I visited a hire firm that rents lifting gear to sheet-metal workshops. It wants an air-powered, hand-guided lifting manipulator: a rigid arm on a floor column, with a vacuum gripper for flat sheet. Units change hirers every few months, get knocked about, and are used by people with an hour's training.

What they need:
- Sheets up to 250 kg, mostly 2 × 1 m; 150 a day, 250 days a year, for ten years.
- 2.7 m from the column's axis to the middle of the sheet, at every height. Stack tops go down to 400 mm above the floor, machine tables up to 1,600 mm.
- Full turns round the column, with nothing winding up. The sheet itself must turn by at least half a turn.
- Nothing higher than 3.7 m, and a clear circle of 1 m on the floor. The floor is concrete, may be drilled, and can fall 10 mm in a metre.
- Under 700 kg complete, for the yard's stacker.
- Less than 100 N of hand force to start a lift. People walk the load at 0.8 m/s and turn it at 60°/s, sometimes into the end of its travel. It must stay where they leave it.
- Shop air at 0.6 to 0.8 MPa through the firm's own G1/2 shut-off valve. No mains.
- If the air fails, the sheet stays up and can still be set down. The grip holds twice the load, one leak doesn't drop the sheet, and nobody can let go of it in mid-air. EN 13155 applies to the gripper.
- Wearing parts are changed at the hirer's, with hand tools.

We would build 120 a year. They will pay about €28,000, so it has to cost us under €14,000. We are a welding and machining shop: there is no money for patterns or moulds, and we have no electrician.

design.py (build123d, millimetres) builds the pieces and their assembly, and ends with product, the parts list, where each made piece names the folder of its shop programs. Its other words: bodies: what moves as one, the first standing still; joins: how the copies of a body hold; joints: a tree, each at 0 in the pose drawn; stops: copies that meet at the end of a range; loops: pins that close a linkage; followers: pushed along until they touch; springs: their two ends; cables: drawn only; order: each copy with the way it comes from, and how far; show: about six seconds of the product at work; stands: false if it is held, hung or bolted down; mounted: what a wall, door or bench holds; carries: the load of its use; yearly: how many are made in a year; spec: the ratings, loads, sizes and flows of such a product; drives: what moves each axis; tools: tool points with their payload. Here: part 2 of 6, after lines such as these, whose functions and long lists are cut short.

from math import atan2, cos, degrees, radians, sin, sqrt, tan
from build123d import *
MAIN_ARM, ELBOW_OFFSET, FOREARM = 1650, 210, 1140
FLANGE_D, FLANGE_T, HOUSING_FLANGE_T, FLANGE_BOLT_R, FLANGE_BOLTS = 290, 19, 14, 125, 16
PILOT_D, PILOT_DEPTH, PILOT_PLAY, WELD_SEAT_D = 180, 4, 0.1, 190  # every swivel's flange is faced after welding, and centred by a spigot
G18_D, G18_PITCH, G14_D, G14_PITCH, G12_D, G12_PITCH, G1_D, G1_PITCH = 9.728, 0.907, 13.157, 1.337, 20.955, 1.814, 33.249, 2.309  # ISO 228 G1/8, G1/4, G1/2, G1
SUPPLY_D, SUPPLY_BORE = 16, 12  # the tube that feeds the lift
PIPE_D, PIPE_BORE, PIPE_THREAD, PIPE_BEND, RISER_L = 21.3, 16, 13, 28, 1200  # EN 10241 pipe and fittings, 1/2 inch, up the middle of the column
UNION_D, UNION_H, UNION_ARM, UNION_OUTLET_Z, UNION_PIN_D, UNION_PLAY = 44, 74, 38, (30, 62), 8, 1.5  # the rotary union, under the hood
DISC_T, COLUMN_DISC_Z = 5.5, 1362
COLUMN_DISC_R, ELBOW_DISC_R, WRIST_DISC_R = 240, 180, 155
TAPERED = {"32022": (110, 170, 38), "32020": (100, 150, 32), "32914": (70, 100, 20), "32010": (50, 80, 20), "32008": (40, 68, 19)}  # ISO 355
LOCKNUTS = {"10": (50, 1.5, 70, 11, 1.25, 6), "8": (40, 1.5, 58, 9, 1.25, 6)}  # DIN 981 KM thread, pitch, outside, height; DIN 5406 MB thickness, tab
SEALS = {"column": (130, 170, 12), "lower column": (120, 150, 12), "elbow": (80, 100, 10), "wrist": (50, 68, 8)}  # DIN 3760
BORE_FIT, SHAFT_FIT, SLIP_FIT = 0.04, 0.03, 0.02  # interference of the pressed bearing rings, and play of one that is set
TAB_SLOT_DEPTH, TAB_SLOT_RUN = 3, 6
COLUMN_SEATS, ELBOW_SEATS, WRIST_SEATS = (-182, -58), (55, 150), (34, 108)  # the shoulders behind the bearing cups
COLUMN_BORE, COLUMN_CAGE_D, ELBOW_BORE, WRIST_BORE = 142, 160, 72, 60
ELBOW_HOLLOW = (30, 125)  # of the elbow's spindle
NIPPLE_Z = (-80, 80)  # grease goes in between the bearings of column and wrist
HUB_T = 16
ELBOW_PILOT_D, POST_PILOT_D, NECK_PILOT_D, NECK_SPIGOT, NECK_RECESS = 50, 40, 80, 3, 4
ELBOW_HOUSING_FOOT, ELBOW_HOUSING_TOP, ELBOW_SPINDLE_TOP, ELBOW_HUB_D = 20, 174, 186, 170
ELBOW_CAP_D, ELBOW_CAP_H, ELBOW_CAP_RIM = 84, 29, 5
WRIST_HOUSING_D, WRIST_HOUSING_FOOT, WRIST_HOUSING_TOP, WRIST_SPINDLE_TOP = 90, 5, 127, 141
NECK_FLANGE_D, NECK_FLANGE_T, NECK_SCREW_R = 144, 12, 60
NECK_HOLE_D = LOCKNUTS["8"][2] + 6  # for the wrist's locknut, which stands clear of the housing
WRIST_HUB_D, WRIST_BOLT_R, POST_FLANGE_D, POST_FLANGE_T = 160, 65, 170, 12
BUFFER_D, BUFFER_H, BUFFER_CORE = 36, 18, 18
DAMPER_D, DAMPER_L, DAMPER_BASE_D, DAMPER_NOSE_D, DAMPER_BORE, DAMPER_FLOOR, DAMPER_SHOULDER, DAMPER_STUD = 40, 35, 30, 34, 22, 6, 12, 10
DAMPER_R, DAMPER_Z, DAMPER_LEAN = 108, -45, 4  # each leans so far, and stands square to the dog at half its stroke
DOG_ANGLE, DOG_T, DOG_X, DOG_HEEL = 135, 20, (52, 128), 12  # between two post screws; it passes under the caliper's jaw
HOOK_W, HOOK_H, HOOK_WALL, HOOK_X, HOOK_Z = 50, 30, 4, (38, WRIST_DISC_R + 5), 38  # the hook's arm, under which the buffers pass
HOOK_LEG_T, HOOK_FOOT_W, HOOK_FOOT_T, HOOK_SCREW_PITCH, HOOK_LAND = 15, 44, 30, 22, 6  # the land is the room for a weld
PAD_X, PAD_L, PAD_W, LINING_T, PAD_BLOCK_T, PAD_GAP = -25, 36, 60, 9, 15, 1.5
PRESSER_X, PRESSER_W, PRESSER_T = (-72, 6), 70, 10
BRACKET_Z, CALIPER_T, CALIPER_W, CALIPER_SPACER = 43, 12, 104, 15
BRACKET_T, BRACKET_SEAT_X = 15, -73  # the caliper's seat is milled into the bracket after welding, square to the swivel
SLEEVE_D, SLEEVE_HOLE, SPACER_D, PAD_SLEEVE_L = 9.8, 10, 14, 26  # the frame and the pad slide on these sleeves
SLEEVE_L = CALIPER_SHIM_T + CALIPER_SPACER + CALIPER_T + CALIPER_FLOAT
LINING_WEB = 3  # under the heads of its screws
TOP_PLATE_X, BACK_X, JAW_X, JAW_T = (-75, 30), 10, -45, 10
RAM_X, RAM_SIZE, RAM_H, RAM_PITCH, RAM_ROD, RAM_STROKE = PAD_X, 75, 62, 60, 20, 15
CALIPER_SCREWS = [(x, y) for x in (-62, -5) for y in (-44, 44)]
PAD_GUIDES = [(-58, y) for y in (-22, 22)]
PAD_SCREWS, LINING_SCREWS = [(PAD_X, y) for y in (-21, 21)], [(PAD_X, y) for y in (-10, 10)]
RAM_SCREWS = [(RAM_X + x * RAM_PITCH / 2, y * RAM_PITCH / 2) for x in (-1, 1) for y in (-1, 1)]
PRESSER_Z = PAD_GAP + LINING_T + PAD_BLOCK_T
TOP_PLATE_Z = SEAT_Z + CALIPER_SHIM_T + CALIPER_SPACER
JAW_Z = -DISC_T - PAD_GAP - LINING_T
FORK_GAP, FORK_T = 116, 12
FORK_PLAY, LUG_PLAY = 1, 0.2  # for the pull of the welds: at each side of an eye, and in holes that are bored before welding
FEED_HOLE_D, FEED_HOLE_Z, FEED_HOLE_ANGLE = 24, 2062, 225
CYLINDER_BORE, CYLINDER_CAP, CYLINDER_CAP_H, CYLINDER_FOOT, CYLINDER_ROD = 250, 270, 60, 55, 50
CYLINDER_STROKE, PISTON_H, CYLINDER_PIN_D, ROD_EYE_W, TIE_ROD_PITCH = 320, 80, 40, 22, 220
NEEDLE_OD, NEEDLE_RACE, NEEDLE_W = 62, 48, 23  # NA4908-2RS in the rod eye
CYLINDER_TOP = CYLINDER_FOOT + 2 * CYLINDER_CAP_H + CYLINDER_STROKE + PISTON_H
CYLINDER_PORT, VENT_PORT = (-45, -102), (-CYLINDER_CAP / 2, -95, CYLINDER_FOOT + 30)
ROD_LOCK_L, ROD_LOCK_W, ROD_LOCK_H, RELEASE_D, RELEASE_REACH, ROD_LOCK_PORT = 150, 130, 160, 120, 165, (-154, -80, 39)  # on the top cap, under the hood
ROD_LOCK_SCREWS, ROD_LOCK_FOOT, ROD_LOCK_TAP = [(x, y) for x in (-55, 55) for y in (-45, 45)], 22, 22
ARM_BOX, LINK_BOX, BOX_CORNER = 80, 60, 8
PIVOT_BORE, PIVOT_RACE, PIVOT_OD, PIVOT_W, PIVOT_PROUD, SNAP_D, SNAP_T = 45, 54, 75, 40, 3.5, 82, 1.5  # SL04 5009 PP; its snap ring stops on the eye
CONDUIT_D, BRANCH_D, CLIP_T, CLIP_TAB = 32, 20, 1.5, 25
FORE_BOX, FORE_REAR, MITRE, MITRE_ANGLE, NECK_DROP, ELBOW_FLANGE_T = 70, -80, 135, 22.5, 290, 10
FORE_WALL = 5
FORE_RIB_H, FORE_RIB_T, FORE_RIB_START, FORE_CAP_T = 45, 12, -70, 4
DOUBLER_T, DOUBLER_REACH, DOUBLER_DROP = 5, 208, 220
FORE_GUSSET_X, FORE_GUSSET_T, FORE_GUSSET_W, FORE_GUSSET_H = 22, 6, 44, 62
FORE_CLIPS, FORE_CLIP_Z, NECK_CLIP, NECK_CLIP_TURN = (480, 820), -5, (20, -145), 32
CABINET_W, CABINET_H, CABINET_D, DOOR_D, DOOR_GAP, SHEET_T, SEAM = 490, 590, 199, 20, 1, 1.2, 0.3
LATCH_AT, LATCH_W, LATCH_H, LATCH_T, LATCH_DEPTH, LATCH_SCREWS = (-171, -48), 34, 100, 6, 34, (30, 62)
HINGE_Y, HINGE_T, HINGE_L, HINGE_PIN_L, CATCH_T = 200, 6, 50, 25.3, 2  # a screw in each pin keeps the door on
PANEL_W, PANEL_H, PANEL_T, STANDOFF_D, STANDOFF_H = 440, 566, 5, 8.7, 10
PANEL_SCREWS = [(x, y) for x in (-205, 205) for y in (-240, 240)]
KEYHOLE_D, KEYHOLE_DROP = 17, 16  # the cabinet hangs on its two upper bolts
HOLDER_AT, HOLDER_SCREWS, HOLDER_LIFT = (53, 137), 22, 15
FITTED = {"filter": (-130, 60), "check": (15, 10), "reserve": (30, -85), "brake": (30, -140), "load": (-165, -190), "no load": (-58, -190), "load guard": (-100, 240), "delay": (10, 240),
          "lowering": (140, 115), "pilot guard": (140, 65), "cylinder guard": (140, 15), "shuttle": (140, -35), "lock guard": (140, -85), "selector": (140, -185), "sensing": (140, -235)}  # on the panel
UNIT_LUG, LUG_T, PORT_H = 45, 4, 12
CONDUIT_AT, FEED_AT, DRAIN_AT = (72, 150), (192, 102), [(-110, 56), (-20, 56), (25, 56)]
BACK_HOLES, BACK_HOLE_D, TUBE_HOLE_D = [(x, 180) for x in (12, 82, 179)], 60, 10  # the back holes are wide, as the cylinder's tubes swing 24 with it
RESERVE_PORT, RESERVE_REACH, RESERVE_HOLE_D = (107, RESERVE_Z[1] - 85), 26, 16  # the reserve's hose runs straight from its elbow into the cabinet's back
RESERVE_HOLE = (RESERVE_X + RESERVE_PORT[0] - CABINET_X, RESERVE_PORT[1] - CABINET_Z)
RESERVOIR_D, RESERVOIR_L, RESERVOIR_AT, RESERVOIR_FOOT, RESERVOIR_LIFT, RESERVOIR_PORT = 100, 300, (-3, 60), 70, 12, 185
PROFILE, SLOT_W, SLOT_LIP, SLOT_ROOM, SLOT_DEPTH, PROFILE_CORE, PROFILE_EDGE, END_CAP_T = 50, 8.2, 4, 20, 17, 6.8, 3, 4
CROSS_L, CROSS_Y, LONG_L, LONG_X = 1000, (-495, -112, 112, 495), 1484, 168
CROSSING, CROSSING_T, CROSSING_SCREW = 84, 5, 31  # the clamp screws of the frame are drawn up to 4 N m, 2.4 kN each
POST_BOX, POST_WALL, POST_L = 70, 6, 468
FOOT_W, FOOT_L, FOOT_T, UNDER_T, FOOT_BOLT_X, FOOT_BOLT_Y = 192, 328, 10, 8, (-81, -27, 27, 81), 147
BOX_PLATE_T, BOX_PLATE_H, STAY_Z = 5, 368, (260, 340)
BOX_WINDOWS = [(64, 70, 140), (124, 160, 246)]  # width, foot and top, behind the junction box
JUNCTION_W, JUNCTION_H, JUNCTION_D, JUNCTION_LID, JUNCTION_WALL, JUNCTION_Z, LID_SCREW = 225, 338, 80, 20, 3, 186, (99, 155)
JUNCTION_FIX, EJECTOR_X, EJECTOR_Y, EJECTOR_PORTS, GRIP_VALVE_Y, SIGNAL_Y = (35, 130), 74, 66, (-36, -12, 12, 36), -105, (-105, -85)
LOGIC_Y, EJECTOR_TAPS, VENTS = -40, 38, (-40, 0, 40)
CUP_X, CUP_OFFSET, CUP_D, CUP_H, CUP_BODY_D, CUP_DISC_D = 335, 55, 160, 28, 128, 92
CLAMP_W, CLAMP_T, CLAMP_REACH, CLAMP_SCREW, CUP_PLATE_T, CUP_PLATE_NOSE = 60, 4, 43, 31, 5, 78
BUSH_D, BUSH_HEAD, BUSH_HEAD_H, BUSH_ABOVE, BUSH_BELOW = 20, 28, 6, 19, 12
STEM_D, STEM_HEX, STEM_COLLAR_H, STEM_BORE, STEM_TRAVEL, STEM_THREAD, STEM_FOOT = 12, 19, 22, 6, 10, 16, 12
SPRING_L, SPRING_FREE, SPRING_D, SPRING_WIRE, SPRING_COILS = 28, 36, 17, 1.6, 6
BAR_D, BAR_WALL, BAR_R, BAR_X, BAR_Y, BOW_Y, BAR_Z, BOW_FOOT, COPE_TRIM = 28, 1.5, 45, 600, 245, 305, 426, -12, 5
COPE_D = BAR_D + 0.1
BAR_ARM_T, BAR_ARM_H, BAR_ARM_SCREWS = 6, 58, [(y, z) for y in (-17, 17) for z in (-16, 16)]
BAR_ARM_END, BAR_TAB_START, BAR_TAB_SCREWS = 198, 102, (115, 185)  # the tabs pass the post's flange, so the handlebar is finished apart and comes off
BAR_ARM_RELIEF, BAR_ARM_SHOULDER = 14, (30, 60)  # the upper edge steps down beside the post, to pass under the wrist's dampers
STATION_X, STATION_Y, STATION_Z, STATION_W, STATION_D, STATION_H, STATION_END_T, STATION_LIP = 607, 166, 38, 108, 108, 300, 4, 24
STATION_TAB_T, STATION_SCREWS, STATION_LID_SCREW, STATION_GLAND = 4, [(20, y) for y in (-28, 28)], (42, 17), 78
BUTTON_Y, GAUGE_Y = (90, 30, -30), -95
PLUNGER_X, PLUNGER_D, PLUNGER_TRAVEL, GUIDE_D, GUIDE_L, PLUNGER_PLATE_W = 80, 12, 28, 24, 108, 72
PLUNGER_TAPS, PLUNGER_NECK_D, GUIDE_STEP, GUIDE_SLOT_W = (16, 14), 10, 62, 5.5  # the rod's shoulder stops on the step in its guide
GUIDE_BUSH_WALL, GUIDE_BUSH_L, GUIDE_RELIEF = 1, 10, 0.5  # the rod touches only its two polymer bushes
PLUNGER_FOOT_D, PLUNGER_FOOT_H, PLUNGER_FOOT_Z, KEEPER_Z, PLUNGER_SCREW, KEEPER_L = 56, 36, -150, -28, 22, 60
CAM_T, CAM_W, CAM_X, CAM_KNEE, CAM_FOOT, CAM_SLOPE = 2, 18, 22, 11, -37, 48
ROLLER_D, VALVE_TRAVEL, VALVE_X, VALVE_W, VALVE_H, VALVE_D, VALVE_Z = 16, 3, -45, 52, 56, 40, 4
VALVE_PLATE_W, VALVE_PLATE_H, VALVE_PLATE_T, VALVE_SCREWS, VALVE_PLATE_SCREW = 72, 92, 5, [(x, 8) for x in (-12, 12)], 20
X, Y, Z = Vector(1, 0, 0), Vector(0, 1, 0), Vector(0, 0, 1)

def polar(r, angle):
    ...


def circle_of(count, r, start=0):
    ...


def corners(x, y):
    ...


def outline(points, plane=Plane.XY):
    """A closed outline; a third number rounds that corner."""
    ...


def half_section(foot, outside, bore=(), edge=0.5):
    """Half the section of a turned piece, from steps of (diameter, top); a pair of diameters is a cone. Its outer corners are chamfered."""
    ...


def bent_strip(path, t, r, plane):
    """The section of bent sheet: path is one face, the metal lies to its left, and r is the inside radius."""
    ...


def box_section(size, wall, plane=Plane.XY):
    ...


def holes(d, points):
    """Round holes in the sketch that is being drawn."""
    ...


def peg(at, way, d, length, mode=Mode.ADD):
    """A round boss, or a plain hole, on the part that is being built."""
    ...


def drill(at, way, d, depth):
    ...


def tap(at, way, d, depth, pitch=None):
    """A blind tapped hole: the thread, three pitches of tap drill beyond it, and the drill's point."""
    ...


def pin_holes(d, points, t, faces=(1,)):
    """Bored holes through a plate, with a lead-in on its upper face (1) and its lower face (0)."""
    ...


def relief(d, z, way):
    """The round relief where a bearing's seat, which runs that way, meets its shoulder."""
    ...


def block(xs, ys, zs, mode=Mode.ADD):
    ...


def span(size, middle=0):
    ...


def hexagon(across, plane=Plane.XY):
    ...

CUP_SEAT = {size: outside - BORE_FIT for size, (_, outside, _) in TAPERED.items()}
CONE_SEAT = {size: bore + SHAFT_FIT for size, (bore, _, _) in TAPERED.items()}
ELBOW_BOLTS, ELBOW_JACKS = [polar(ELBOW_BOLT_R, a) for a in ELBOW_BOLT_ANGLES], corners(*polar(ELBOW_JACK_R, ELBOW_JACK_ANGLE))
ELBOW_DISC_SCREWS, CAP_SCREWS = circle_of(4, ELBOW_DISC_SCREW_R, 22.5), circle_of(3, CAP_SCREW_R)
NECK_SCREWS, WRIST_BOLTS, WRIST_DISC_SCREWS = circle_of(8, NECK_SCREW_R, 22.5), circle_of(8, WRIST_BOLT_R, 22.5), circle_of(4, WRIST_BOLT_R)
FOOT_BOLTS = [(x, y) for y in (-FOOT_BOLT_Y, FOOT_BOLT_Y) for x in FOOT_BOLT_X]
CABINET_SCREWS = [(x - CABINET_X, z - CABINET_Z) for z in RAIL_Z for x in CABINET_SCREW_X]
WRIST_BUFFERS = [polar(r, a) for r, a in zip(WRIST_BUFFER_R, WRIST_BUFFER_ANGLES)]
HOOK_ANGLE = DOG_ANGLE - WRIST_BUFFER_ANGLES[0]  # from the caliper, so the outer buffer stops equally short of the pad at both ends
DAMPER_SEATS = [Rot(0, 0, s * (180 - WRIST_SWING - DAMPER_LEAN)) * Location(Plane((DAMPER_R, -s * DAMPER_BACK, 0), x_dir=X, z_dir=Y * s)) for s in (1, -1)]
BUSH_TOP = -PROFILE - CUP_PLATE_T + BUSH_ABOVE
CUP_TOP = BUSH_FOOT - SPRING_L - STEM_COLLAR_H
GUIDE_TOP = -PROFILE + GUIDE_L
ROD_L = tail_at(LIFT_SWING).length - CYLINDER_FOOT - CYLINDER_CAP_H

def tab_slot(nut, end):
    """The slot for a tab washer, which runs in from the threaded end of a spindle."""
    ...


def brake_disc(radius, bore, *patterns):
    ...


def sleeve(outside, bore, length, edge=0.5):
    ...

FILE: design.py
def make_elbow_spindle():
    low, high = ELBOW_SEATS
    shoulder, seat, top = low - TAPERED["32914"][2], CONE_SEAT["32914"], TAPERED["32010"][0]
    outside = [(ELBOW_PILOT_D - PILOT_PLAY, -DISC_T - HUB_T), (ELBOW_HUB_D, -DISC_T), (SEALS["elbow"][0], shoulder), (seat, low + 4), ((seat, top), high - 4), (top, ELBOW_SPINDLE_TOP)]
    with BuildPart() as spindle:
        revolve(half_section(-DISC_T - HUB_T - PILOT_DEPTH, outside, [ELBOW_HOLLOW, (0, ELBOW_SPINDLE_TOP)], 0.8), Axis.Z)
        relief(seat, shoulder, Z)
        for d, points in ((12, ELBOW_BOLTS), (8, ELBOW_DISC_SCREWS)):
            for x, y in points:
                drill((x, y, -DISC_T), -Z, d, HUB_T)
        extrude(tab_slot("10", ELBOW_SPINDLE_TOP), 10, mode=Mode.SUBTRACT)
    return spindle.part


def make_elbow_disc():
    return brake_disc(ELBOW_DISC_R, SEALS["elbow"][0] + 0.5, (9, ELBOW_DISC_SCREWS))


def make_elbow_cap():
    with BuildPart() as cap:
        revolve(half_section(0, [(FORK_GAP - 2, ELBOW_CAP_RIM), (ELBOW_CAP_D, ELBOW_CAP_H)], edge=1.5), Axis.Z)
        pin_holes(ELBOW_CAP_D - 8, [(0, 0)], ELBOW_CAP_H - 8, (0,))
        drill((0, 0, 0), Z, 6, ELBOW_CAP_H)
        for x, y in CAP_SCREWS:
            drill((x, y, 0), Z, 5.5, ELBOW_CAP_RIM)
    return cap.part


# ---- Forearm
def mitred_tube(length, start, end):
    """Box tube along x; an end that is mitred has its long side up."""
    lean = FORE_BOX * tan(radians(MITRE_ANGLE))
    side = [(start * lean, -FORE_BOX), (length - end * lean, -FORE_BOX), (length + end * lean, FORE_BOX), (-start * lean, FORE_BOX)]
    with BuildPart() as tube:
        extrude(box_section(FORE_BOX, FORE_WALL, Plane.YZ.offset(-FORE_BOX)), length + 2 * FORE_BOX, dir=X)
        extrude(outline(side, Plane.XZ), FORE_BOX, both=True, mode=Mode.INTERSECT)
    return tube.part


FORE_TUBE_L, KNEE_TUBE_L, NECK_TUBE_L = FOREARM - MITRE - FORE_REAR, MITRE * sqrt(2), NECK_DROP - MITRE


def make_forearm_tube():
    with BuildPart() as tube:
        add(mitred_tube(FORE_TUBE_L, 0, 1))
        for x in FORE_CLIPS:
            drill((x - FORE_REAR, FORE_BOX / 2, FORE_CLIP_Z + CLIP_TAB), -Y, 4, FORE_WALL)
    return tube.part


def make_knee_tube():
    return mitred_tube(KNEE_TUBE_L, 1, 1)


def make_neck_tube():
    return mitred_tube(NECK_TUBE_L, 1, 0)


def make_forearm_cap():
    with BuildPart() as cap:
        with BuildSketch():
            RectangleRounded(FORE_BOX - 4, FORE_BOX - 4, BOX_CORNER - 2)
        extrude(amount=FORE_CAP_T)
    return cap.part


INNER_KNEE = FOREARM - MITRE - FORE_BOX / 2 * tan(radians(MITRE_ANGLE))


def make_forearm_rib():
    with BuildPart() as rib:
        extrude(outline([(FORE_RIB_START, 0), (FORE_RIB_START, -8), (FORE_RIB_START + 28, -FORE_RIB_H), (INNER_KNEE + FORE_RIB_H, -FORE_RIB_H), (INNER_KNEE, 0)]), FORE_RIB_T, dir=Z)
    return rib.part


def knee_doubler(clip):
    half = FORE_BOX / 2 - 1
    inner, outer = [[(-DOUBLER_REACH, h), (h * tan(radians(MITRE_ANGLE)) - MITRE, h), (h, h * tan(radians(MITRE_ANGLE)) - MITRE), (h, -DOUBLER_DROP)] for h in (-half, half)]
    with BuildPart() as doubler:
        extrude(outline(inner + outer[::-1]), DOUBLER_T, dir=Z)
        if clip:
            drill((*NECK_CLIP, 0), Z, 4, DOUBLER_T)
    return doubler.part


def make_near_doubler():
    return knee_doubler(False)


def make_far_doubler():
    return knee_doubler(True)


def make_elbow_flange():
    with BuildPart() as flange:
        with BuildSketch():
            Circle(ELBOW_HUB_D / 2)
            holes(13.5, ELBOW_BOLTS)
            holes(8, ELBOW_JACKS)
        extrude(amount=ELBOW_FLANGE_T)
        pin_holes(ELBOW_PILOT_D, [(0, 0)], ELBOW_FLANGE_T)
    return flange.part


def make_forearm_gusset():
    with BuildPart() as gusset:
        extrude(outline([(0, 0), (0, -FORE_GUSSET_H), (6, -FORE_GUSSET_H), (FORE_GUSSET_W, -6), (FORE_GUSSET_W, 0)]), FORE_GUSSET_T, dir=Z)
    return gusset.part


def make_neck_flange():
    with BuildPart() as flange:
        with BuildSketch():
            Circle(NECK_FLANGE_D / 2)
            holes(9, NECK_SCREWS)
            holes(NECK_HOLE_D, [(0, 0)])
        extrude(amount=NECK_FLANGE_T)
        pin_holes(NECK_PILOT_D, [(0, 0)], NECK_RECESS, (0,))
    return flange.part


# ---- Wrist
def make_wrist_housing():
    low, high = WRIST_SEATS
    seat, top = CUP_SEAT["32008"], WRIST_HOUSING_TOP + NECK_SPIGOT
    outside = [(WRIST_HOUSING_D, WRIST_HOUSING_TOP - NECK_FLANGE_T), (NECK_FLANGE_D, WRIST_HOUSING_TOP), (NECK_PILOT_D - PILOT_PLAY, top)]
    with BuildPart() as housing:
        revolve(half_section(WRIST_HOUSING_FOOT, outside, [(seat, low), (WRIST_BORE, high), (seat, top)], 0.8), Axis.Z)
        for x, y in NECK_SCREWS:
            drill((x, y, WRIST_HOUSING_TOP), -Z, 8, NECK_FLANGE_T)
        drill((0, -WRIST_HOUSING_D / 2, NIPPLE_Z[1]), Y, 6, WRIST_HOUSING_D / 2)
    return housing.part


def make_wrist_spindle():
    shoulder = WRIST_SEATS[0] - TAPERED["32008"][2]
    outside = [(POST_PILOT_D - PILOT_PLAY, -DISC_T - HUB_T), (WRIST_HUB_D, -DISC_T), (SEALS["wrist"][0], shoulder), (CONE_SEAT["32008"], WRIST_SEATS[0] + 4), (TAPERED["32008"][0], WRIST_SPINDLE_TOP)]
    with BuildPart() as spindle:
        revolve(half_section(-DISC_T - HUB_T - PILOT_DEPTH, outside, edge=0.8), Axis.Z)
        relief(CONE_SEAT["32008"], shoulder, Z)
        for d, points in ((10, WRIST_BOLTS), (8, WRIST_DISC_SCREWS)):
            for x, y in points:
                drill((x, y, -DISC_T), -Z, d, HUB_T)
        extrude(tab_slot("8", WRIST_SPINDLE_TOP), 10, mode=Mode.SUBTRACT)
    return spindle.part


def make_wrist_disc():
    return brake_disc(WRIST_DISC_R, SEALS["wrist"][0] + 0.5, (9, WRIST_DISC_SCREWS), (12.5, WRIST_BUFFERS))


def make_hook_arm():
    """Box tube, coped to the wrist's housing."""
    with BuildPart() as arm:
        with BuildSketch(Plane.YZ.offset(HOOK_X[0])):
            RectangleRounded(HOOK_W, HOOK_H, BOX_CORNER)
            RectangleRounded(HOOK_W - 2 * HOOK_WALL, HOOK_H - 2 * HOOK_WALL, BOX_CORNER - HOOK_WALL, mode=Mode.SUBTRACT)
        extrude(amount=HOOK_X[1] - HOOK_X[0])
        drill((0, 0, -HOOK_H), Z, WRIST_HOUSING_D, 2 * HOOK_H)
    return arm.part


def make_hook_leg():
    half = [(HOOK_FOOT_W / 2, DAMPER_Z - HOOK_FOOT_T / 2), (HOOK_W / 2 + HOOK_LAND, HOOK_Z + HOOK_H / 2 + HOOK_LAND, 10)]
    with BuildPart() as leg:
        with BuildSketch():
            add(outline(half + [(-y, *rest) for y, *rest in half[::-1]]))
            holes(11, [(y, DAMPER_Z) for y in span(HOOK_SCREW_PITCH)])
            holes(6, [(0, HOOK_Z)])  # it vents the arm
        extrude(amount=HOOK_LEG_T)
    return leg.part


def make_hook_foot():
    """It is screwed to the leg once the disc is in; each slanted side carries a damper."""
    half = [tuple((DAMPER_SEATS[0] * Pos(x, 0, 0)).position)[:2] for x in span(DAMPER_NOSE_D)] + [(HOOK_X[1], HOOK_FOOT_W / 2)]
    with BuildPart() as foot:
        extrude(outline(half + [(x, -y) for x, y in half[::-1]]), HOOK_FOOT_T, dir=Z)
        for seat in map(Plane, DAMPER_SEATS):
            tap(seat.origin + Z * HOOK_FOOT_T / 2, -seat.z_dir, 8, DAMPER_STUD + 2)
        for y in span(HOOK_SCREW_PITCH):
            tap((HOOK_X[1], y, HOOK_FOOT_T / 2), -X, 10, 18)
    return foot.part


def make_stop_dog():
    """Its step is welded to the underside and the rim of the post's flange."""
    (heel, tip), (low, high), rim, under = DOG_X, span(DAMPER_NOSE_D, DAMPER_Z), POST_FLANGE_D / 2, -DISC_T - HUB_T - POST_FLANGE_T
    with BuildPart() as dog:
        extrude(outline([(heel, under), (heel, under - DOG_HEEL), (rim, low), (tip, low, 10), (tip, high, 10), (rim, high), (rim, under)]), DOG_T, dir=Z)
    return dog.part


# ---- Brake calipers
def caliper_bracket(rim, seat, hook=False):
    """The plate that carries a caliper; its round end is welded to a housing of radius seat. At the wrist one corner is cut back for the stop's hook."""
    start, half = sqrt(max(seat ** 2 - (CALIPER_W / 2) ** 2, 400)), CALIPER_W / 2
    side = [(start, half), (rim + PRESSER_X[1], half)]
    with BuildPart() as bracket:
        with BuildSketch():
            add(outline([(x, -y) for x, y in side] + side[::-1]))
            holes(2 * seat, [(0, 0)])
            holes(RAM_ROD + 2, [(rim + RAM_X, 0)])
            holes(6, [(rim + x, y) for x, y in CALIPER_SCREWS])
            holes(SLEEVE_HOLE, [(rim + x, y) for x, y in PAD_GUIDES])
            if hook:
                Rectangle(2 * rim, HOOK_W + 2 * HOOK_LAND, rotation=HOOK_ANGLE, mode=Mode.SUBTRACT)
        extrude(amount=BRACKET_T)
        block((rim + BRACKET_SEAT_X, rim + PRESSER_X[1]), span(CALIPER_W), (CALIPER_T, BRACKET_T), Mode.SUBTRACT)
    return bracket.part


def make_column_bracket():
    return caliper_bracket(COLUMN_DISC_R, FLANGE_D / 2)


def make_elbow_bracket():
    return caliper_bracket(ELBOW_DISC_R, FORK_GAP / 2)


def make_wrist_bracket():
    return caliper_bracket(WRIST_DISC_R, WRIST_HOUSING_D / 2, hook=True)


def make_caliper_top():
    """The frame floats: it rests on its spacers, and the cylinder lifts it until the lower lining meets the disc."""
    with BuildPart() as top:
        with BuildSketch():
            with Locations((sum(TOP_PLATE_X) / 2, 0)):
                RectangleRounded(TOP_PLATE_X[1] - TOP_PLATE_X[0], CALIPER_W, 3)
            holes(RAM_ROD + 2, [(RAM_X, 0)])
            holes(SLEEVE_HOLE, CALIPER_SCREWS)
            holes(6, RAM_SCREWS)
        extrude(amount=CALIPER_T)
    return top.part


def make_caliper_back():
    with BuildPart() as back:
        with BuildSketch():
            Rectangle(PRESSER_W, TOP_PLATE_Z - JAW_Z, align=(Align.CENTER, Align.MIN))
        extrude(amount=CALIPER_T)
    return back.part


def make_caliper_jaw():
    with BuildPart() as jaw:
        with BuildSketch():
            with Locations((JAW_X, 0)):
                Rectangle(BACK_X + CALIPER_T - JAW_X, PRESSER_W, align=(Align.MIN, Align.CENTER))
            holes(4, LINING_SCREWS)
        extrude(amount=JAW_T)
    return jaw.part


def make_caliper_spacer():
    return sleeve(SPACER_D, SLEEVE_HOLE, CALIPER_SPACER)


def make_guide_sleeve():
    return sleeve(SLEEVE_D, 6.4, SLEEVE_L, 0.3)


def make_pad_sleeve():
    return sleeve(SLEEVE_D, 6.4, PAD_SLEEVE_L, 0.3)


def make_pressure_plate():
    with BuildPart() as plate:
        with BuildSketch():
            with Locations((sum(PRESSER_X) / 2, 0)):
                RectangleRounded(PRESSER_X[1] - PRESSER_X[0], PRESSER_W, 3)
            holes(10, [(RAM_X, 0)])
            holes(6, PAD_GUIDES)
            holes(6.6, PAD_SCREWS)
        extrude(amount=PRESSER_T)
    return plate.part


def make_pad_block():
    with BuildPart() as pad:
        with BuildSketch():
            with Locations((PAD_X, 0)):
                RectangleRounded(PAD_L, PAD_W, 3)
            holes(6, PAD_SCREWS)
            holes(4, LINING_SCREWS)
        extrude(amount=PAD_BLOCK_T)
    return pad.part

# ---- Cabinet
def tray(depth):
    """A cabinet-sized tray with four folded sides that leave a narrow seam at the corners."""
    zone, w, h = 2 * SHEET_T, CABINET_W / 2, CABINET_H / 2
    with BuildPart() as pan:
        extrude(bent_strip([(-w, depth), (-w, 0), (w, 0), (w, depth)], SHEET_T, SHEET_T, Plane.XZ), h - zone - SEAM, both=True)
        extrude(bent_strip([(-h, depth), (-h, 0), (h, 0), (h, depth)], SHEET_T, SHEET_T, Plane.YZ), w - zone - SEAM, both=True)
        for s in (-1, 1):
            block(span(SHEET_T, s * (w - SHEET_T / 2)), span(2 * (h - SHEET_T - SEAM)), (zone + 2, depth))
            block(span(2 * (w - SHEET_T - SEAM)), span(SHEET_T, s * (h - SHEET_T / 2)), (zone + 2, depth))
    return pan.part


def make_cabinet():
    w, h = CABINET_W / 2, CABINET_H / 2
    with BuildPart() as cabinet:
        add(tray(CABINET_D))
        for d, points in ((9, CABINET_SCREWS), (STANDOFF_D, PANEL_SCREWS), (BACK_HOLE_D, BACK_HOLES), (RESERVE_HOLE_D, [RESERVE_HOLE])):
            for x, y in points:
                drill((x, y, 0), Z, d, SHEET_T)
        for x, y in CABINET_SCREWS[2:]:
            block(span(9, x), (y - KEYHOLE_DROP, y), (0, SHEET_T), Mode.SUBTRACT)
            drill((x, y - KEYHOLE_DROP, 0), Z, KEYHOLE_D, SHEET_T)
        for y in span(HOLDER_SCREWS, HOLDER_AT[0]):
            drill((-w, y, HOLDER_AT[1]), X, 4.5, SHEET_T)
        drill((CONDUIT_AT[0], h, CONDUIT_AT[1]), -Y, 40.5, SHEET_T)
        drill((-w, *FEED_AT), X, 25.5, SHEET_T)
        for x, z in DRAIN_AT:
            drill((x, -h, z), Y, 25.5, SHEET_T)
        for s in (-1, 1):
            drill((RESERVOIR_AT[0] + s * RESERVOIR_FOOT, h, RESERVOIR_AT[1]), -Y, 6.6, SHEET_T)
            drill((RESERVOIR_AT[0] + s * RESERVOIR_PORT, h, RESERVOIR_AT[1]), -Y, TUBE_HOLE_D, SHEET_T)
    return cabinet.part


def make_cabinet_door():
    with BuildPart() as door:
        add(tray(DOOR_D))
        drill((-LATCH_AT[0], LATCH_AT[1], 0), Z, 22.5, SHEET_T)
        for y in LATCH_SCREWS:
            drill((-LATCH_AT[0], LATCH_AT[1] + y, 0), Z, 4.5, SHEET_T)
    return door.part


def make_door_catch():
    with BuildPart() as catch:
        extrude(bent_strip([(0, 24), (0, 0), (40, 0)], CATCH_T, CATCH_T, Plane.XZ), 20, both=True)
    return catch.part


def make_valve_panel():
    with BuildPart() as panel:
        with BuildSketch():
            RectangleRounded(PANEL_W, PANEL_H, 8)
            holes(7, PANEL_SCREWS)
            holes(BACK_HOLE_D, BACK_HOLES)
            holes(RESERVE_HOLE_D, [RESERVE_HOLE])
            holes(5, [(x + s * UNIT_LUG, y) for x, y in FITTED.values() for s in (-1, 1)])
        extrude(amount=PANEL_T)
    return panel.part


# ---- Gripper post
def make_post():
    with BuildPart() as post:
        extrude(box_section(POST_BOX, POST_WALL), POST_L, dir=Z)
        for s in (-1, 1):
            for y, z in BAR_ARM_SCREWS:
                drill((s * POST_BOX / 2, y, BAR_Z + z - FOOT_T), X * -s, 6, POST_WALL)
    return post.part


def make_post_flange():
    with BuildPart() as flange:
        with BuildSketch():
            Circle(POST_FLANGE_D / 2)
            holes(11, WRIST_BOLTS)
        extrude(amount=POST_FLANGE_T)
        pin_holes(POST_PILOT_D, [(0, 0)], POST_FLANGE_T)
    return flange.part


def make_post_foot():
    with BuildPart() as foot:
        with BuildSketch():
            Rectangle(FOOT_W, FOOT_L)
            holes(9, FOOT_BOLTS)
        extrude(amount=FOOT_T)
    return foot.part


def make_under_plate():
    with BuildPart() as plate:
        with BuildSketch():
            RectangleRounded(FOOT_W, FOOT_L, 4)
            holes(8, FOOT_BOLTS)
            RectangleRounded(FOOT_W - 60, 160, 15, mode=Mode.SUBTRACT)  # window
        extrude(amount=UNDER_T)
    return plate.part


JUNCTION_UNITS = [(s * EJECTOR_X, EJECTOR_Y + k * (UNIT_LUG + 25)) for s in (-1, 1) for k in (-1, 1)] + [(s * UNIT_LUG, y) for y in (GRIP_VALVE_Y, LOGIC_Y) for s in (-1, 1)]


def make_box_plate():
    with BuildPart() as plate:
        with BuildSketch():
            add(outline([(-FOOT_W / 2, 0), (FOOT_W / 2, 0), (FOOT_W / 2, BOX_PLATE_H, 12), (-FOOT_W / 2, BOX_PLATE_H, 12)]))
            holes(5, [(x, JUNCTION_Z + z) for x, z in corners(*JUNCTION_FIX) + JUNCTION_UNITS])
            for width, low, high in BOX_WINDOWS:
                with Locations((0, (low + high) / 2)):
                    RectangleRounded(width, high - low, 12, mode=Mode.SUBTRACT)
        extrude(amount=BOX_PLATE_T)
    return plate.part


def make_box_stay():
    with BuildPart() as stay:
        with BuildSketch():
            Rectangle((FOOT_L - POST_BOX) / 2, STAY_Z[1] - STAY_Z[0], align=Align.MIN)
        extrude(amount=BOX_PLATE_T)
    return stay.part


# ---- Vacuum frame
def profile_section():
    """Slot-8 profile, 50 x 50: its outline and its four corner voids."""
    h, lip, room = PROFILE / 2, SLOT_W / 2, SLOT_ROOM / 2
    slot = [(lip, h), (lip, h - SLOT_LIP), (room, h - SLOT_LIP), (room, h - SLOT_DEPTH + 5), (room - 5, h - SLOT_DEPTH)]
    side = [(h - PROFILE_EDGE, h)] + slot + [(-x, y) for x, y in slot[::-1]] + [(PROFILE_EDGE - h, h)]
    void = [(room + 2, room + 2), (h - 2, room + 2), (h - 2, h - 4), (h - 4, h - 2), (room + 2, h - 2)]
    turns = [lambda x, y: (x, y), lambda x, y: (-y, x), lambda x, y: (-x, -y), lambda x, y: (y, -x)]
    return [turn(*p) for turn in turns for p in side], [[turn(*p) for p in void] for turn in turns]


def profile(length):
    rim, voids = profile_section()
    with BuildPart() as bar:
        with BuildSketch():
            add(outline(rim))
            for void in voids:
                add(outline(void), mode=Mode.SUBTRACT)
            holes(PROFILE_CORE, [(0, 0)])
        extrude(amount=length / 2 - END_CAP_T, both=True)
    return bar.part


def make_cross_profile():
    return profile(CROSS_L)


def make_long_profile():
    return profile(LONG_L)


def make_crossing_plate():
    with BuildPart() as plate:
        with BuildSketch():
            RectangleRounded(CROSSING, CROSSING, 4)
            holes(9, corners(CROSSING_SCREW, CROSSING_SCREW))
        extrude(amount=CROSSING_T)
    return plate.part


def make_cup_clamp():
    leg = PROFILE / 2 + 1 + CLAMP_T
    with BuildPart() as clamp:
        extrude(bent_strip([(-CLAMP_REACH, 0), (leg, 0), (leg, PROFILE + CLAMP_T)], CLAMP_T, CLAMP_T, Plane.YZ), CLAMP_W / 2, both=True)
        chamfer(clamp.edges().filter_by(Axis.Z).group_by(Axis.Y)[0], 10)
        drill((0, -CLAMP_SCREW, 0), Z, 9, CLAMP_T)
    return clamp.part


def make_cup_plate():
    with BuildPart() as plate:
        with BuildSketch() as flat:
            with Locations((0, (CLAMP_REACH - CUP_PLATE_NOSE) / 2)):
                Rectangle(CLAMP_W, CLAMP_REACH + CUP_PLATE_NOSE)
            chamfer(flat.vertices(), 10)
            holes(9, [(0, CLAMP_SCREW)])
            holes(BUSH_D + 0.5, [(0, -CUP_OFFSET)])
        extrude(amount=CUP_PLATE_T)
    return plate.part


def make_stem_bush():
    outside = [(BUSH_D - 2, -BUSH_HEAD_H), (BUSH_HEAD, 0), (BUSH_D, BUSH_ABOVE)]
    with BuildPart() as bush:
        revolve(half_section(-BUSH_HEAD_H - BUSH_BELOW, outside, [(STEM_D + 0.1, BUSH_ABOVE)]), Axis.Z)
    return bush.part


STEM_TOP = BUSH_TOP + STEM_THREAD - CUP_TOP


def turned_stem():
    outside = [(STEM_D, -2), (STEM_D - 1.5, 0), (STEM_HEX + 3, STEM_COLLAR_H), (STEM_D + 1.4, STEM_COLLAR_H + SPRING_L - STEM_TRAVEL), (STEM_D, STEM_TOP)]
    with BuildPart() as stem:
        revolve(half_section(-STEM_FOOT, outside, [(STEM_BORE, STEM_TOP)], 0.4), Axis.Z)
    return stem.part


def make_cup_stem():
    with BuildPart() as stem:
        add(turned_stem())
        extrude(hexagon(STEM_HEX), STEM_TOP, both=True, mode=Mode.INTERSECT)
    return stem.part


def make_stem_spring():
    return sleeve(SPRING_D, SPRING_D - 2 * SPRING_WIRE, SPRING_L, 0)


# ---- Handlebar and button stations
def make_handle_bow():
    drop = BAR_Z - BOW_FOOT
    with BuildPart() as bow:
        with BuildLine() as path:
            FilletPolyline((0, 0), (BOW_Y, 0), (BOW_Y, -drop), (0, -drop), radius=BAR_R)
        with BuildSketch(Plane.YZ):
            Circle(BAR_D / 2)
            Circle(BAR_D / 2 - BAR_WALL, mode=Mode.SUBTRACT)
        sweep(path=path.wire())
    return bow.part


def make_handle_tube():
    with BuildPart() as tube:
        with BuildSketch(Plane.YZ):
            Circle(BAR_D / 2)
            Circle(BAR_D / 2 - BAR_WALL, mode=Mode.SUBTRACT)
        extrude(amount=BAR_X - COPE_TRIM, both=True)
        for x in (-BAR_X, BAR_X):
            drill((x, 0, -BAR_D), Z, COPE_D, 2 * BAR_D)
    return tube.part


def make_handle_arm():
    low, high = span(BAR_ARM_H)
    half = [(BAR_ARM_END, low, 8), (BAR_ARM_END, high - BAR_ARM_RELIEF, 8), (BAR_ARM_SHOULDER[1], high - BAR_ARM_RELIEF, 30), (BAR_ARM_SHOULDER[0], high, 8)]
    with BuildPart() as arm:
        with BuildSketch():
            add(outline(half + [(-y, z, r) for y, z, r in half[::-1]]))
            holes(9, [(s * y, 0) for s in (-1, 1) for y in BAR_TAB_SCREWS])
            holes(6.6, BAR_ARM_SCREWS)
        extrude(amount=BAR_ARM_T)
    return arm.part


def make_handle_tab():
    with BuildPart() as tab:
        with BuildSketch():
            add(outline([(BAR_TAB_START, -14, 5), (BAR_Y, -BAR_ARM_H / 2), (BAR_Y, BAR_ARM_H / 2), (BAR_TAB_START, 14, 5)]))
            with Locations((BAR_Y, 0)):
                Circle(BAR_ARM_H / 2)
            holes(BAR_D + 0.4, [(BAR_Y, 0)])
            holes(9, [(y, 0) for y in BAR_TAB_SCREWS])
        extrude(amount=BAR_ARM_T)
    return tab.part


def make_station_shell():
    w = STATION_W / 2
    with BuildPart() as shell:
        extrude(bent_strip([(-w, STATION_D), (-w, 0), (w, 0), (w, STATION_D)], SHEET_T, SHEET_T, Plane.XZ), STATION_H / 2, both=True)
        for y in (*BUTTON_Y, GAUGE_Y):
            drill((0, y, 0), Z, 22.5, SHEET_T)
    return shell.part


def station_end(gland):
    width = STATION_W - 2 * SHEET_T
    with BuildPart() as end:
        extrude(bent_strip([(SHEET_T, 0), (STATION_D, 0), (STATION_D, STATION_LIP)], STATION_END_T, STATION_END_T, Plane.XZ), width / 2, both=True)
        fillet(end.edges().filter_by(Axis.Z).group_by(Axis.X)[0], 2)
        for x, y in STATION_SCREWS:
            drill((x, y, 0), Z, 4, STATION_END_T)
        for y in span(2 * STATION_LID_SCREW[0]):
            drill((STATION_D, y, STATION_LID_SCREW[1]), -X, 4, STATION_END_T)
        if gland:
            drill((STATION_GLAND, 0, 0), Z, 25.5, STATION_END_T)
    return end.part


def make_station_top():
    return station_end(True)


def make_station_bottom():
    return station_end(False)


STATION_LID_SCREWS = corners(STATION_LID_SCREW[0], STATION_H / 2 - STATION_LID_SCREW[1])


def make_station_lid():
    with BuildPart() as lid:
        with BuildSketch():
            RectangleRounded(STATION_W, STATION_H, 2)
            holes(4.5, STATION_LID_SCREWS)
        extrude(amount=SHEET_T)
    return lid.part


def make_station_tab():
    reach, tube = BOW_Y - STATION_Y, STATION_X - BAR_X
    with BuildPart() as tab:
        with BuildSketch():
            add(outline([(2, -42, 4), (34, -42, 4), (34, 42), (tube + 12, reach - 5), (2, reach - 5)]))
            holes(COPE_D, [(tube, reach)])
            holes(4.5, STATION_SCREWS)
        extrude(amount=STATION_TAB_T)
    return tab.part


# ---- Landing plunger
def make_plunger_plate():
    with BuildPart() as plate:
        with BuildSketch():
            with Locations((0, (PROFILE / 2 - CUP_PLATE_NOSE) / 2)):
                RectangleRounded(PLUNGER_PLATE_W, PROFILE / 2 + CUP_PLATE_NOSE, 4)
            holes(PLUNGER_D + 2 * GUIDE_BUSH_WALL, [(0, -CUP_OFFSET)])
            holes(6.6, circle_of(2, PLUNGER_SCREW))
        extrude(amount=CUP_PLATE_T)
    return plate.part


GUIDE_SLOT_L = KEEPER_Z + PROFILE + PLUNGER_TRAVEL + 1


def make_plunger_guide():
    """The keeper bolt ties the foot of the cam to the rod, and runs in the slot."""
    with BuildPart() as guide:
        add(sleeve(GUIDE_D, PLUNGER_NECK_D + GUIDE_RELIEF, GUIDE_L))
        pin_holes(PLUNGER_D + GUIDE_RELIEF, [(0, 0)], GUIDE_STEP, (0,))
        with Locations((0, 0, GUIDE_L - GUIDE_BUSH_L)):
            pin_holes(PLUNGER_NECK_D + 2 * GUIDE_BUSH_WALL, [(0, 0)], GUIDE_BUSH_L)
        with BuildSketch(Plane.YZ.offset(-GUIDE_D / 2)):
            SlotCenterToCenter(2 * GUIDE_SLOT_L, GUIDE_SLOT_W, rotation=90)
        extrude(amount=GUIDE_D / 2 - 5, mode=Mode.SUBTRACT)
    return guide.part


PLUNGER_L = GUIDE_TOP - PLUNGER_FOOT_Z - PLUNGER_FOOT_H
PLUNGER_NECK_L = GUIDE_L - GUIDE_STEP + PLUNGER_TRAVEL


def make_plunger_rod():
    with BuildPart() as rod:
        revolve(half_section(0, [(PLUNGER_D, PLUNGER_L - PLUNGER_NECK_L), (PLUNGER_NECK_D, PLUNGER_L)], edge=0.4), Axis.Z)
        tap((0, 0, 0), Z, 6, PLUNGER_TAPS[0])
        tap((0, 0, PLUNGER_L), -Z, 6, PLUNGER_TAPS[1])
        drill((-PLUNGER_D / 2, 0, PLUNGER_L - GUIDE_TOP + KEEPER_Z), X, 5, PLUNGER_D)
    return rod.part


def make_plunger_foot():
    with BuildPart() as foot:
        add(sleeve(PLUNGER_FOOT_D, 6.6, PLUNGER_FOOT_H, 1))
        pin_holes(14, [(0, 0)], PLUNGER_FOOT_H - 8, (0,))
    return foot.part


def make_plunger_cam():
    top, out = GUIDE_TOP + CAM_T, PLUNGER_X - CAM_X
    knee = top - CAM_KNEE
    with BuildPart() as cam:
        extrude(bent_strip([(-12, 0), (out - knee / tan(radians(CAM_SLOPE)), 0), (out, knee), (out, top - CAM_FOOT)], CAM_T, CAM_T, Plane.XZ), CAM_W / 2, both=True)
        drill((0, 0, 0), Z, 6.6, CAM_T)
        drill((out, 0, top - KEEPER_Z), -X, 6, CAM_T)
    return cam.part


def make_valve_plate():
    with BuildPart() as plate:
        with BuildSketch():
            RectangleRounded(VALVE_PLATE_W, VALVE_PLATE_H, 5)
            holes(6.6, [(x, -PROFILE / 2) for x in span(2 * VALVE_PLATE_SCREW)])
            holes(5, [(x, VALVE_Z + z) for x, z in VALVE_SCREWS])
        extrude(amount=VALVE_PLATE_T)
    return plate.part


# ---- Standard parts and bought units
SOCKET_HEADS = {4: (7, 3), 5: (8.5, 4), 6: (10, 5), 8: (13, 6), 10: (16, 8), 12: (18, 10), 16: (24, 14)}  # ISO 4762: head, key
BUTTON_HEADS = {4: (7.6, 2.2, 2.5), 5: (9.5, 2.75, 3), 6: (10.5, 3.3, 4), 10: (17.5, 5.5, 6)}  # ISO 7380: head, height, key


def make_socket_screw(d, length):
    head, key = SOCKET_HEADS[d]
    with BuildPart() as screw:
        revolve(outline([(0, -length), (d / 2 - 0.5, -length), (d / 2, 0.5 - length), (d / 2, 0), (head / 2, 0), (head / 2, 0.9 * d), (head / 2 - 0.1 * d, d), (0, d)], Plane.XZ), Axis.Z)
        extrude(hexagon(key, Plane.XY.offset(d)), 0.55 * d, dir=-Z, mode=Mode.SUBTRACT)
    return screw.part


def make_button_screw(d, length):
    head, high, key = BUTTON_HEADS[d]
    with BuildPart() as screw:
        revolve(outline([(0, -length), (d / 2 - 0.5, -length), (d / 2, 0.5 - length), (d / 2, 0), (head / 2, 0), (head / 2, 0.15 * high), (0.4 * head, 0.65 * high), (0.25 * head, high), (0, high)], Plane.XZ), Axis.Z)
        extrude(hexagon(key, Plane.XY.offset(high)), 0.6 * high, dir=-Z, mode=Mode.SUBTRACT)
    return screw.part


def make_hex_bolt(d, across, high, length):
    with BuildPart() as bolt:  # ISO 4017
        extrude(hexagon(across), high, dir=Z)
        peg((0, 0, 0), -Z, d, length)
    return bolt.part


def make_nut(d, across, high):
    with BuildPart() as nut:
        extrude(hexagon(across), high, dir=Z)
        drill((0, 0, 0), Z, d, high)
    return nut.part


def make_rod(d, length):
    with BuildPart() as rod:
        revolve(half_section(-length, [(d, 0)], edge=0.6), Axis.Z)
    return rod.part


def raceway(size, z):
    bore, outside, width = TAPERED[size]
    return bore / 2 + (outside - bore) / 2 * (0.6 + 0.35 * z / width)


def make_bearing_cup(size):
    _, outside, width = TAPERED[size]
    high = 0.76 * width
    with BuildPart() as cup:
        revolve(outline([(raceway(size, 0), 0), (outside / 2 - 1, 0), (outside / 2, 1), (outside / 2, high), (raceway(size, high), high)], Plane.XZ), Axis.Z)
    return cup.part


def make_bearing_cone(size):
    """The inner ring with its rollers and cage."""
    bore, outside, width = TAPERED[size]
    r, s, high = bore / 2, (outside - bore) / 2, 0.85 * width
    shape = [(r, 0), (r + s / 4, 0), (r + s / 4, 2), (raceway(size, 2) - 0.02, 2), (raceway(size, high) - 0.02, high), (r + s / 2, width - 1), (r + s / 2, width), (r + 1, width), (r, width - 1)]
    with BuildPart() as cone:
        revolve(outline(shape, Plane.XZ), Axis.Z)
    return cone.part


def make_lip_seal(joint):
    shaft, outside, width = SEALS[joint]
    r, big = shaft / 2, outside / 2
    with BuildPart() as seal:
        revolve(outline([(r + 1, 0), (big, 0), (big, width), (big - 2, width), (big - 2, 2), (r + 3, 2), (r + 3, width - 2), (r, width - 2), (r, width - 4)], Plane.XZ), Axis.Z)
    return seal.part


def make_pivot_ring():
    """The outer ring with its rollers, seals and snap ring; z counts outward from the eye's face."""
    face = PIVOT_PROUD - 0.5
    with BuildPart() as ring:
        revolve(half_section(face + 1 - PIVOT_W, [(PIVOT_OD, 0), (SNAP_D, SNAP_T), (PIVOT_OD, face)], [(PIVOT_RACE + 0.04, face)]), Axis.Z)
    return ring.part


def make_locknut(size):
    d, _, outside, high, _, tab = LOCKNUTS[size]
    with BuildPart() as nut:
        with BuildSketch():
            Circle(outside / 2)
            holes(d, [(0, 0)])
            with PolarLocations(outside / 2, 4, 45):
                Rectangle(tab, tab, mode=Mode.SUBTRACT)
        extrude(amount=high)
    return nut.part


def make_tab_washer(size):
    d, _, outside, _, thick, tab = LOCKNUTS[size]
    with BuildPart() as washer:
        with BuildSketch():
            Circle(outside / 2 - 4)
            with PolarLocations(outside / 2 - 4, 13):
                Rectangle(7, tab - 1)
            holes(d + 0.2, [(0, 0)])
            with Locations((d / 2, 0)):
                Rectangle(2 * TAB_SLOT_DEPTH - 1, tab - 0.2)
        extrude(amount=thick)
    return washer.part


INLET_PORT, INLET_BORE, VENT_BORE, PLUG_Z, PLUG_D, LEVER_X, LEVER_W = (0, 45, 70), 13, 7, 28, 20, 22, 10


def make_inlet_valve():
    with BuildPart() as valve:
        revolve(half_section(-12, [(G12_D, 0), (30, 48), (22, 56), (28, INLET_PORT[2] + 16)], edge=1), Axis.Z)
        peg((0, 0, INLET_PORT[2]), Y, SUPPLY_D + 6, INLET_PORT[1])
        peg((0, 0, PLUG_Z), X, 26, LEVER_X)
        block((LEVER_X, LEVER_X + 4), (LEVER_W / 2, 9), (PLUG_Z + LEVER_W / 2, PLUG_Z + 9))
        drill((0, 0, -12), Z, INLET_BORE, 12 + INLET_PORT[2] + INLET_BORE / 2 + 1)
        drill((0, 0, INLET_PORT[2]), Y, SUPPLY_BORE, INLET_PORT[1])
        drill((0, 0, PLUG_Z), Y, VENT_BORE, PLUG_D)
        drill((-9, 0, PLUG_Z), X, PLUG_D + 0.04, 18)
        drill((0, 0, PLUG_Z), X, 8.04, LEVER_X)
    return valve.part


def make_inlet_lever():
    """Plug, stem and lever; the origin is the middle of the plug. Shut, its side bore leads the machine's air to the vent."""
    with BuildPart() as lever:
        peg((-9, 0, 0), X, PLUG_D, 18)
        peg((0, 0, 0), X, 8, LEVER_X)
        drill((0, 0, -PLUG_D), Z, INLET_BORE, 2 * PLUG_D)
        drill((0, 0, 0), -Y, VENT_BORE, PLUG_D)
        extrude(outline([(LEVER_X, 12), (LEVER_X + 5, 12), (LEVER_X + 5, -10), (LEVER_X + 26, -34), (LEVER_X + 22, -37), (LEVER_X, -12)], Plane.XZ), LEVER_W / 2, both=True)
    return lever.part


def make_pipe(length):
    with BuildPart() as pipe:
        revolve(half_section(0, [(G12_D, PIPE_THREAD + 3), (PIPE_D, length - PIPE_THREAD - 3), (G12_D, length)], [(PIPE_BORE, length)]), Axis.Z)
    return pipe.part


def make_pipe_elbow():
    with BuildPart() as elbow:
        peg((14, 0, 0), -X, 28, PIPE_BEND + 14)
        peg((0, 0, 0), Z, 27, PIPE_BEND)
        for v in (-X, Z):
            drill(v * -PIPE_BORE / 2, v, PIPE_BORE + 1, PIPE_BEND + PIPE_BORE)
            drill(v * PIPE_BEND, -v, G12_D, PIPE_THREAD + 2)
    return elbow.part


def make_union_rotor():
    """It stands still on the riser pipe, and carries the stator in its own bearing."""
    with BuildPart() as rotor:
        extrude(hexagon(27), 20, dir=Z)
        revolve(half_section(20, [(20, 36), (30, 44), (20, 52)], edge=0), Axis.Z)
        drill((0, 0, 0), Z, SUPPLY_BORE, 52)
        drill((0, 0, 0), Z, G12_D, PIPE_THREAD + 2)
    return rotor.part


UNION_OUTLET = Vector(polar(UNION_ARM, FEED_HOLE_ANGLE))


def make_union_stator():
    mouth, bend = UNION_OUTLET_Z
    with BuildPart() as stator:
        revolve(half_section(22, [(UNION_D, UNION_H)], [(20.04, 35.98), (30.04, 44.02), (20.04, 52.2), (0, UNION_H)], 0), Axis.Z)
        peg((0, 0, bend), UNION_OUTLET, SUPPLY_D + 4, UNION_ARM)
        peg(UNION_OUTLET + Z * mouth, Z, SUPPLY_D + 8, UNION_H - mouth)
        block((UNION_D / 2 - 2, UNION_ARM + UNION_PIN_D), span(14), (24, 32))
        peg((UNION_ARM, 0, 24), -Z, UNION_PIN_D, 30)
        drill((0, 0, 52), Z, SUPPLY_BORE, bend + 7 - 52)
        drill((0, 0, bend), UNION_OUTLET, SUPPLY_BORE, UNION_ARM)
        drill(UNION_OUTLET + Z * mouth, Z, SUPPLY_BORE + 1, bend + 7 - mouth)
    return stator.part


def make_cylinder_barrel():
    low, high = CYLINDER_FOOT + CYLINDER_CAP_H, CYLINDER_TOP - CYLINDER_CAP_H
    with BuildPart() as barrel:
        for z in (CYLINDER_FOOT, high):
            with BuildSketch(Plane.XY.offset(z)):
                RectangleRounded(CYLINDER_CAP, CYLINDER_CAP, 14)
            extrude(amount=CYLINDER_CAP_H)
        peg((0, 0, low), Z, CYLINDER_BORE + 10, high - low)
        for x, y in corners(TIE_ROD_PITCH / 2, TIE_ROD_PITCH / 2):
            peg((x, y, CYLINDER_FOOT - 14), Z, 30, 14)
            peg((x, y, low), Z, 20, high - low)
            peg((x, y, CYLINDER_TOP), Z, 30, 14)
        with BuildSketch(Plane.XZ):
            Circle(CYLINDER_PIN_D)
            Rectangle(2 * CYLINDER_PIN_D, CYLINDER_FOOT, align=(Align.CENTER, Align.MIN))
            holes(CYLINDER_PIN_D, [(0, 0)])
        extrude(amount=FORK_GAP / 2 - FORK_PLAY, both=True)
        drill(VENT_PORT, X, G12_D, 18)
        drill(Vector(VENT_PORT) + Y * 45, X, 16, 3)
        drill((0, 0, low), Z, CYLINDER_BORE, high - low)
        drill((0, 0, high), Z, CYLINDER_ROD + 0.1, 2 * CYLINDER_CAP_H)
        drill((*CYLINDER_PORT, high), Z, G1_D, CYLINDER_CAP_H)
        for x, y in ROD_LOCK_SCREWS:
            drill((x, y, CYLINDER_TOP), -Z, 12, ROD_LOCK_TAP)
    return barrel.part


def make_cylinder_piston():
    """Piston, rod and rod eye; the origin is the eye's centre."""
    with BuildPart() as piston:
        revolve(half_section(-ROD_L, [(CYLINDER_BORE - 0.2, PISTON_H - ROD_L), (CYLINDER_ROD, -100), (65, -82), (56, -54)], edge=1), Axis.Z)
        with BuildSketch(Plane.XZ):
            Circle(50)
            Rectangle(50, 60, align=(Align.CENTER, Align.MAX))
            holes(NEEDLE_OD - BORE_FIT, [(0, 0)])
        extrude(amount=ROD_EYE_W / 2, both=True)
    return piston.part


def make_rod_lock():
    """Springs close its jaws on the piston rod, and air in the cylinder at its side frees them."""
    x, y, z = ROD_LOCK_PORT
    with BuildPart() as lock:
        with BuildSketch():
            RectangleRounded(ROD_LOCK_L, ROD_LOCK_W, 10)
        extrude(amount=ROD_LOCK_H)
        peg((0, 0, ROD_LOCK_H / 2), -X, RELEASE_D, RELEASE_REACH)
        peg((x, -30, z), -Y, 20, -y - 30)
        drill((0, 0, 0), Z, CYLINDER_ROD + 0.1, ROD_LOCK_H)
        for x, y in ROD_LOCK_SCREWS:
            drill((x, y, 0), Z, 13.5, ROD_LOCK_FOOT)
            drill((x, y, ROD_LOCK_FOOT), Z, 20, ROD_LOCK_H)
    return lock.part


LOCK_OUTLET, LOCK_PILOT_Z, LOCK_REACH = (35, 0, 31), 57, 36
LOCK_TAPS, TAP_FACE, TAP_BEND, TAP_THREAD = ((22, G14_D, 8), (41, G18_D, 4)), 27, 12, 8  # height, thread and tube of two taps on the cylinder's side
BOOSTER_PORTS, BOOSTER_PORT_X, BOOSTER_REACH = ((-3, SUPPLY_D), (16, 6), (28, 4)), 23, 38  # height and tube of the supply, the pilot and the pilot's gauge port
BOOSTER_EXHAUST = (95, 0, 25)
FUSE_L, FUSE_WAY, FUSE_REACH = 20, Vector(3, 0, 2).normalized(), 28


def make_lock_valve():
    """A banjo body: it is turned to suit, and its hollow bolt then drawn down."""
    with BuildPart() as valve:
        revolve(half_section(-18, [(G1_D, 0), (50, 66)], edge=1), Axis.Z)
        extrude(hexagon(36, Plane.XY.offset(66)), 12, dir=Z)
        peg(LOCK_OUTLET, -X, 40, LOCK_OUTLET[0])
        peg(LOCK_OUTLET, X, G1_D, 18)
        peg((0, 0, LOCK_PILOT_Z), -X, 12, TAP_FACE + TAP_BEND + 6)
        peg((-TAP_FACE - TAP_BEND, 0, LOCK_PILOT_Z), -Y, 10, LOCK_REACH)
        for z, d, _ in LOCK_TAPS:
            peg((0, 0, z), -X, d + 6, TAP_FACE)
            drill((-TAP_FACE, 0, z), X, d, TAP_THREAD + 2)
    return valve.part


def make_tap_elbow(d, tube):
    """The restriction lies in its threaded end, ahead of any tube."""
    with BuildPart() as elbow:
        revolve(half_section(-TAP_THREAD, [(d, 0), (tube + 10, 2 * TAP_BEND - 3)]), Axis.Z)
        peg((0, 0, TAP_BEND), X, tube + 6, LOCK_REACH)
    return elbow.part


def make_booster():
    with BuildPart() as booster:
        block((0, BOOSTER_EXHAUST[0]), span(64), (-26, 56))
        peg((48, 0, 56), Z, 62, 45)
        for z, d in BOOSTER_PORTS:
            peg((BOOSTER_PORT_X, 0, z), -Y, d + 6, BOOSTER_REACH)
        drill((0, 0, 0), X, G1_D, 21)
        drill(BOOSTER_EXHAUST, -X, G1_D, 21)
    return booster.part


def make_exhaust_throttle():
    with BuildPart() as throttle:
        revolve(half_section(-16, [(G1_D, 0), (42, 46), (12, 56)], edge=1), Axis.Z)
    return throttle.part


def make_air_fuse():
    with BuildPart() as fuse:
        revolve(half_section(-14, [(G12_D, 0), (27, FUSE_L + 12)], edge=1), Axis.Z)
        peg((0, 0, FUSE_L), FUSE_WAY, SUPPLY_D + 6, FUSE_REACH)
    return fuse.part

RAM_PORT = (-20, 50, 45)


def make_brake_cylinder():
    with BuildPart() as body:
        with BuildSketch():
            RectangleRounded(RAM_SIZE, RAM_SIZE, 5)
            holes(6.6, corners(RAM_PITCH / 2, RAM_PITCH / 2))
            with Locations((-5, -RAM_SIZE / 2), (5, -RAM_SIZE / 2), (RAM_SIZE / 2, 0), (-RAM_SIZE / 2, 0)):
                Rectangle(4, 6, mode=Mode.SUBTRACT)
        extrude(amount=RAM_H)
        drill((0, 0, 0), Z, RAM_ROD + 0.1, 15)
        drill((0, 0, 25 - RAM_STROKE), Z, 63, 20 + RAM_STROKE)
        for z in (14, 45):
            peg((0, RAM_SIZE / 2 - 1, z), Y, 18, 22)
        peg(RAM_PORT, X, 13, -RAM_PORT[0])
    return body.part


RAM_DROP = TOP_PLATE_Z + CALIPER_T - PRESSER_Z - PRESSER_T


def make_brake_piston():
    with BuildPart() as piston:
        revolve(half_section(-RAM_DROP - PRESSER_T + 1, [(10, -RAM_DROP), (RAM_ROD, 25), (62.9, 45)]), Axis.Z)
    return piston.part


def make_lining():
    with BuildPart() as lining:
        with BuildSketch():
            RectangleRounded(PAD_L, PAD_W, 3)
        extrude(amount=LINING_T)
        for _, y in LINING_SCREWS:
            drill((0, y, 0), Z, 4.5, LINING_T)
            drill((0, y, LINING_WEB), Z, 8.5, LINING_T)
    return lining.part


def make_buffer():
    return sleeve(BUFFER_D, BUFFER_CORE, BUFFER_H, 1)


def make_damper():
    with BuildPart() as damper:
        revolve(outline([(0, 0), (DAMPER_BASE_D / 2, 0), (DAMPER_D / 2, DAMPER_L / 3, 20), (DAMPER_D / 2, 2 * DAMPER_L / 3, 20), (DAMPER_NOSE_D / 2, DAMPER_L), (0, DAMPER_L)], Plane.XZ), Axis.Z)
        drill((0, 0, DAMPER_FLOOR), Z, DAMPER_BORE, DAMPER_L)
        drill((0, 0, 0), Z, DAMPER_SHOULDER, DAMPER_FLOOR)
    return damper.part
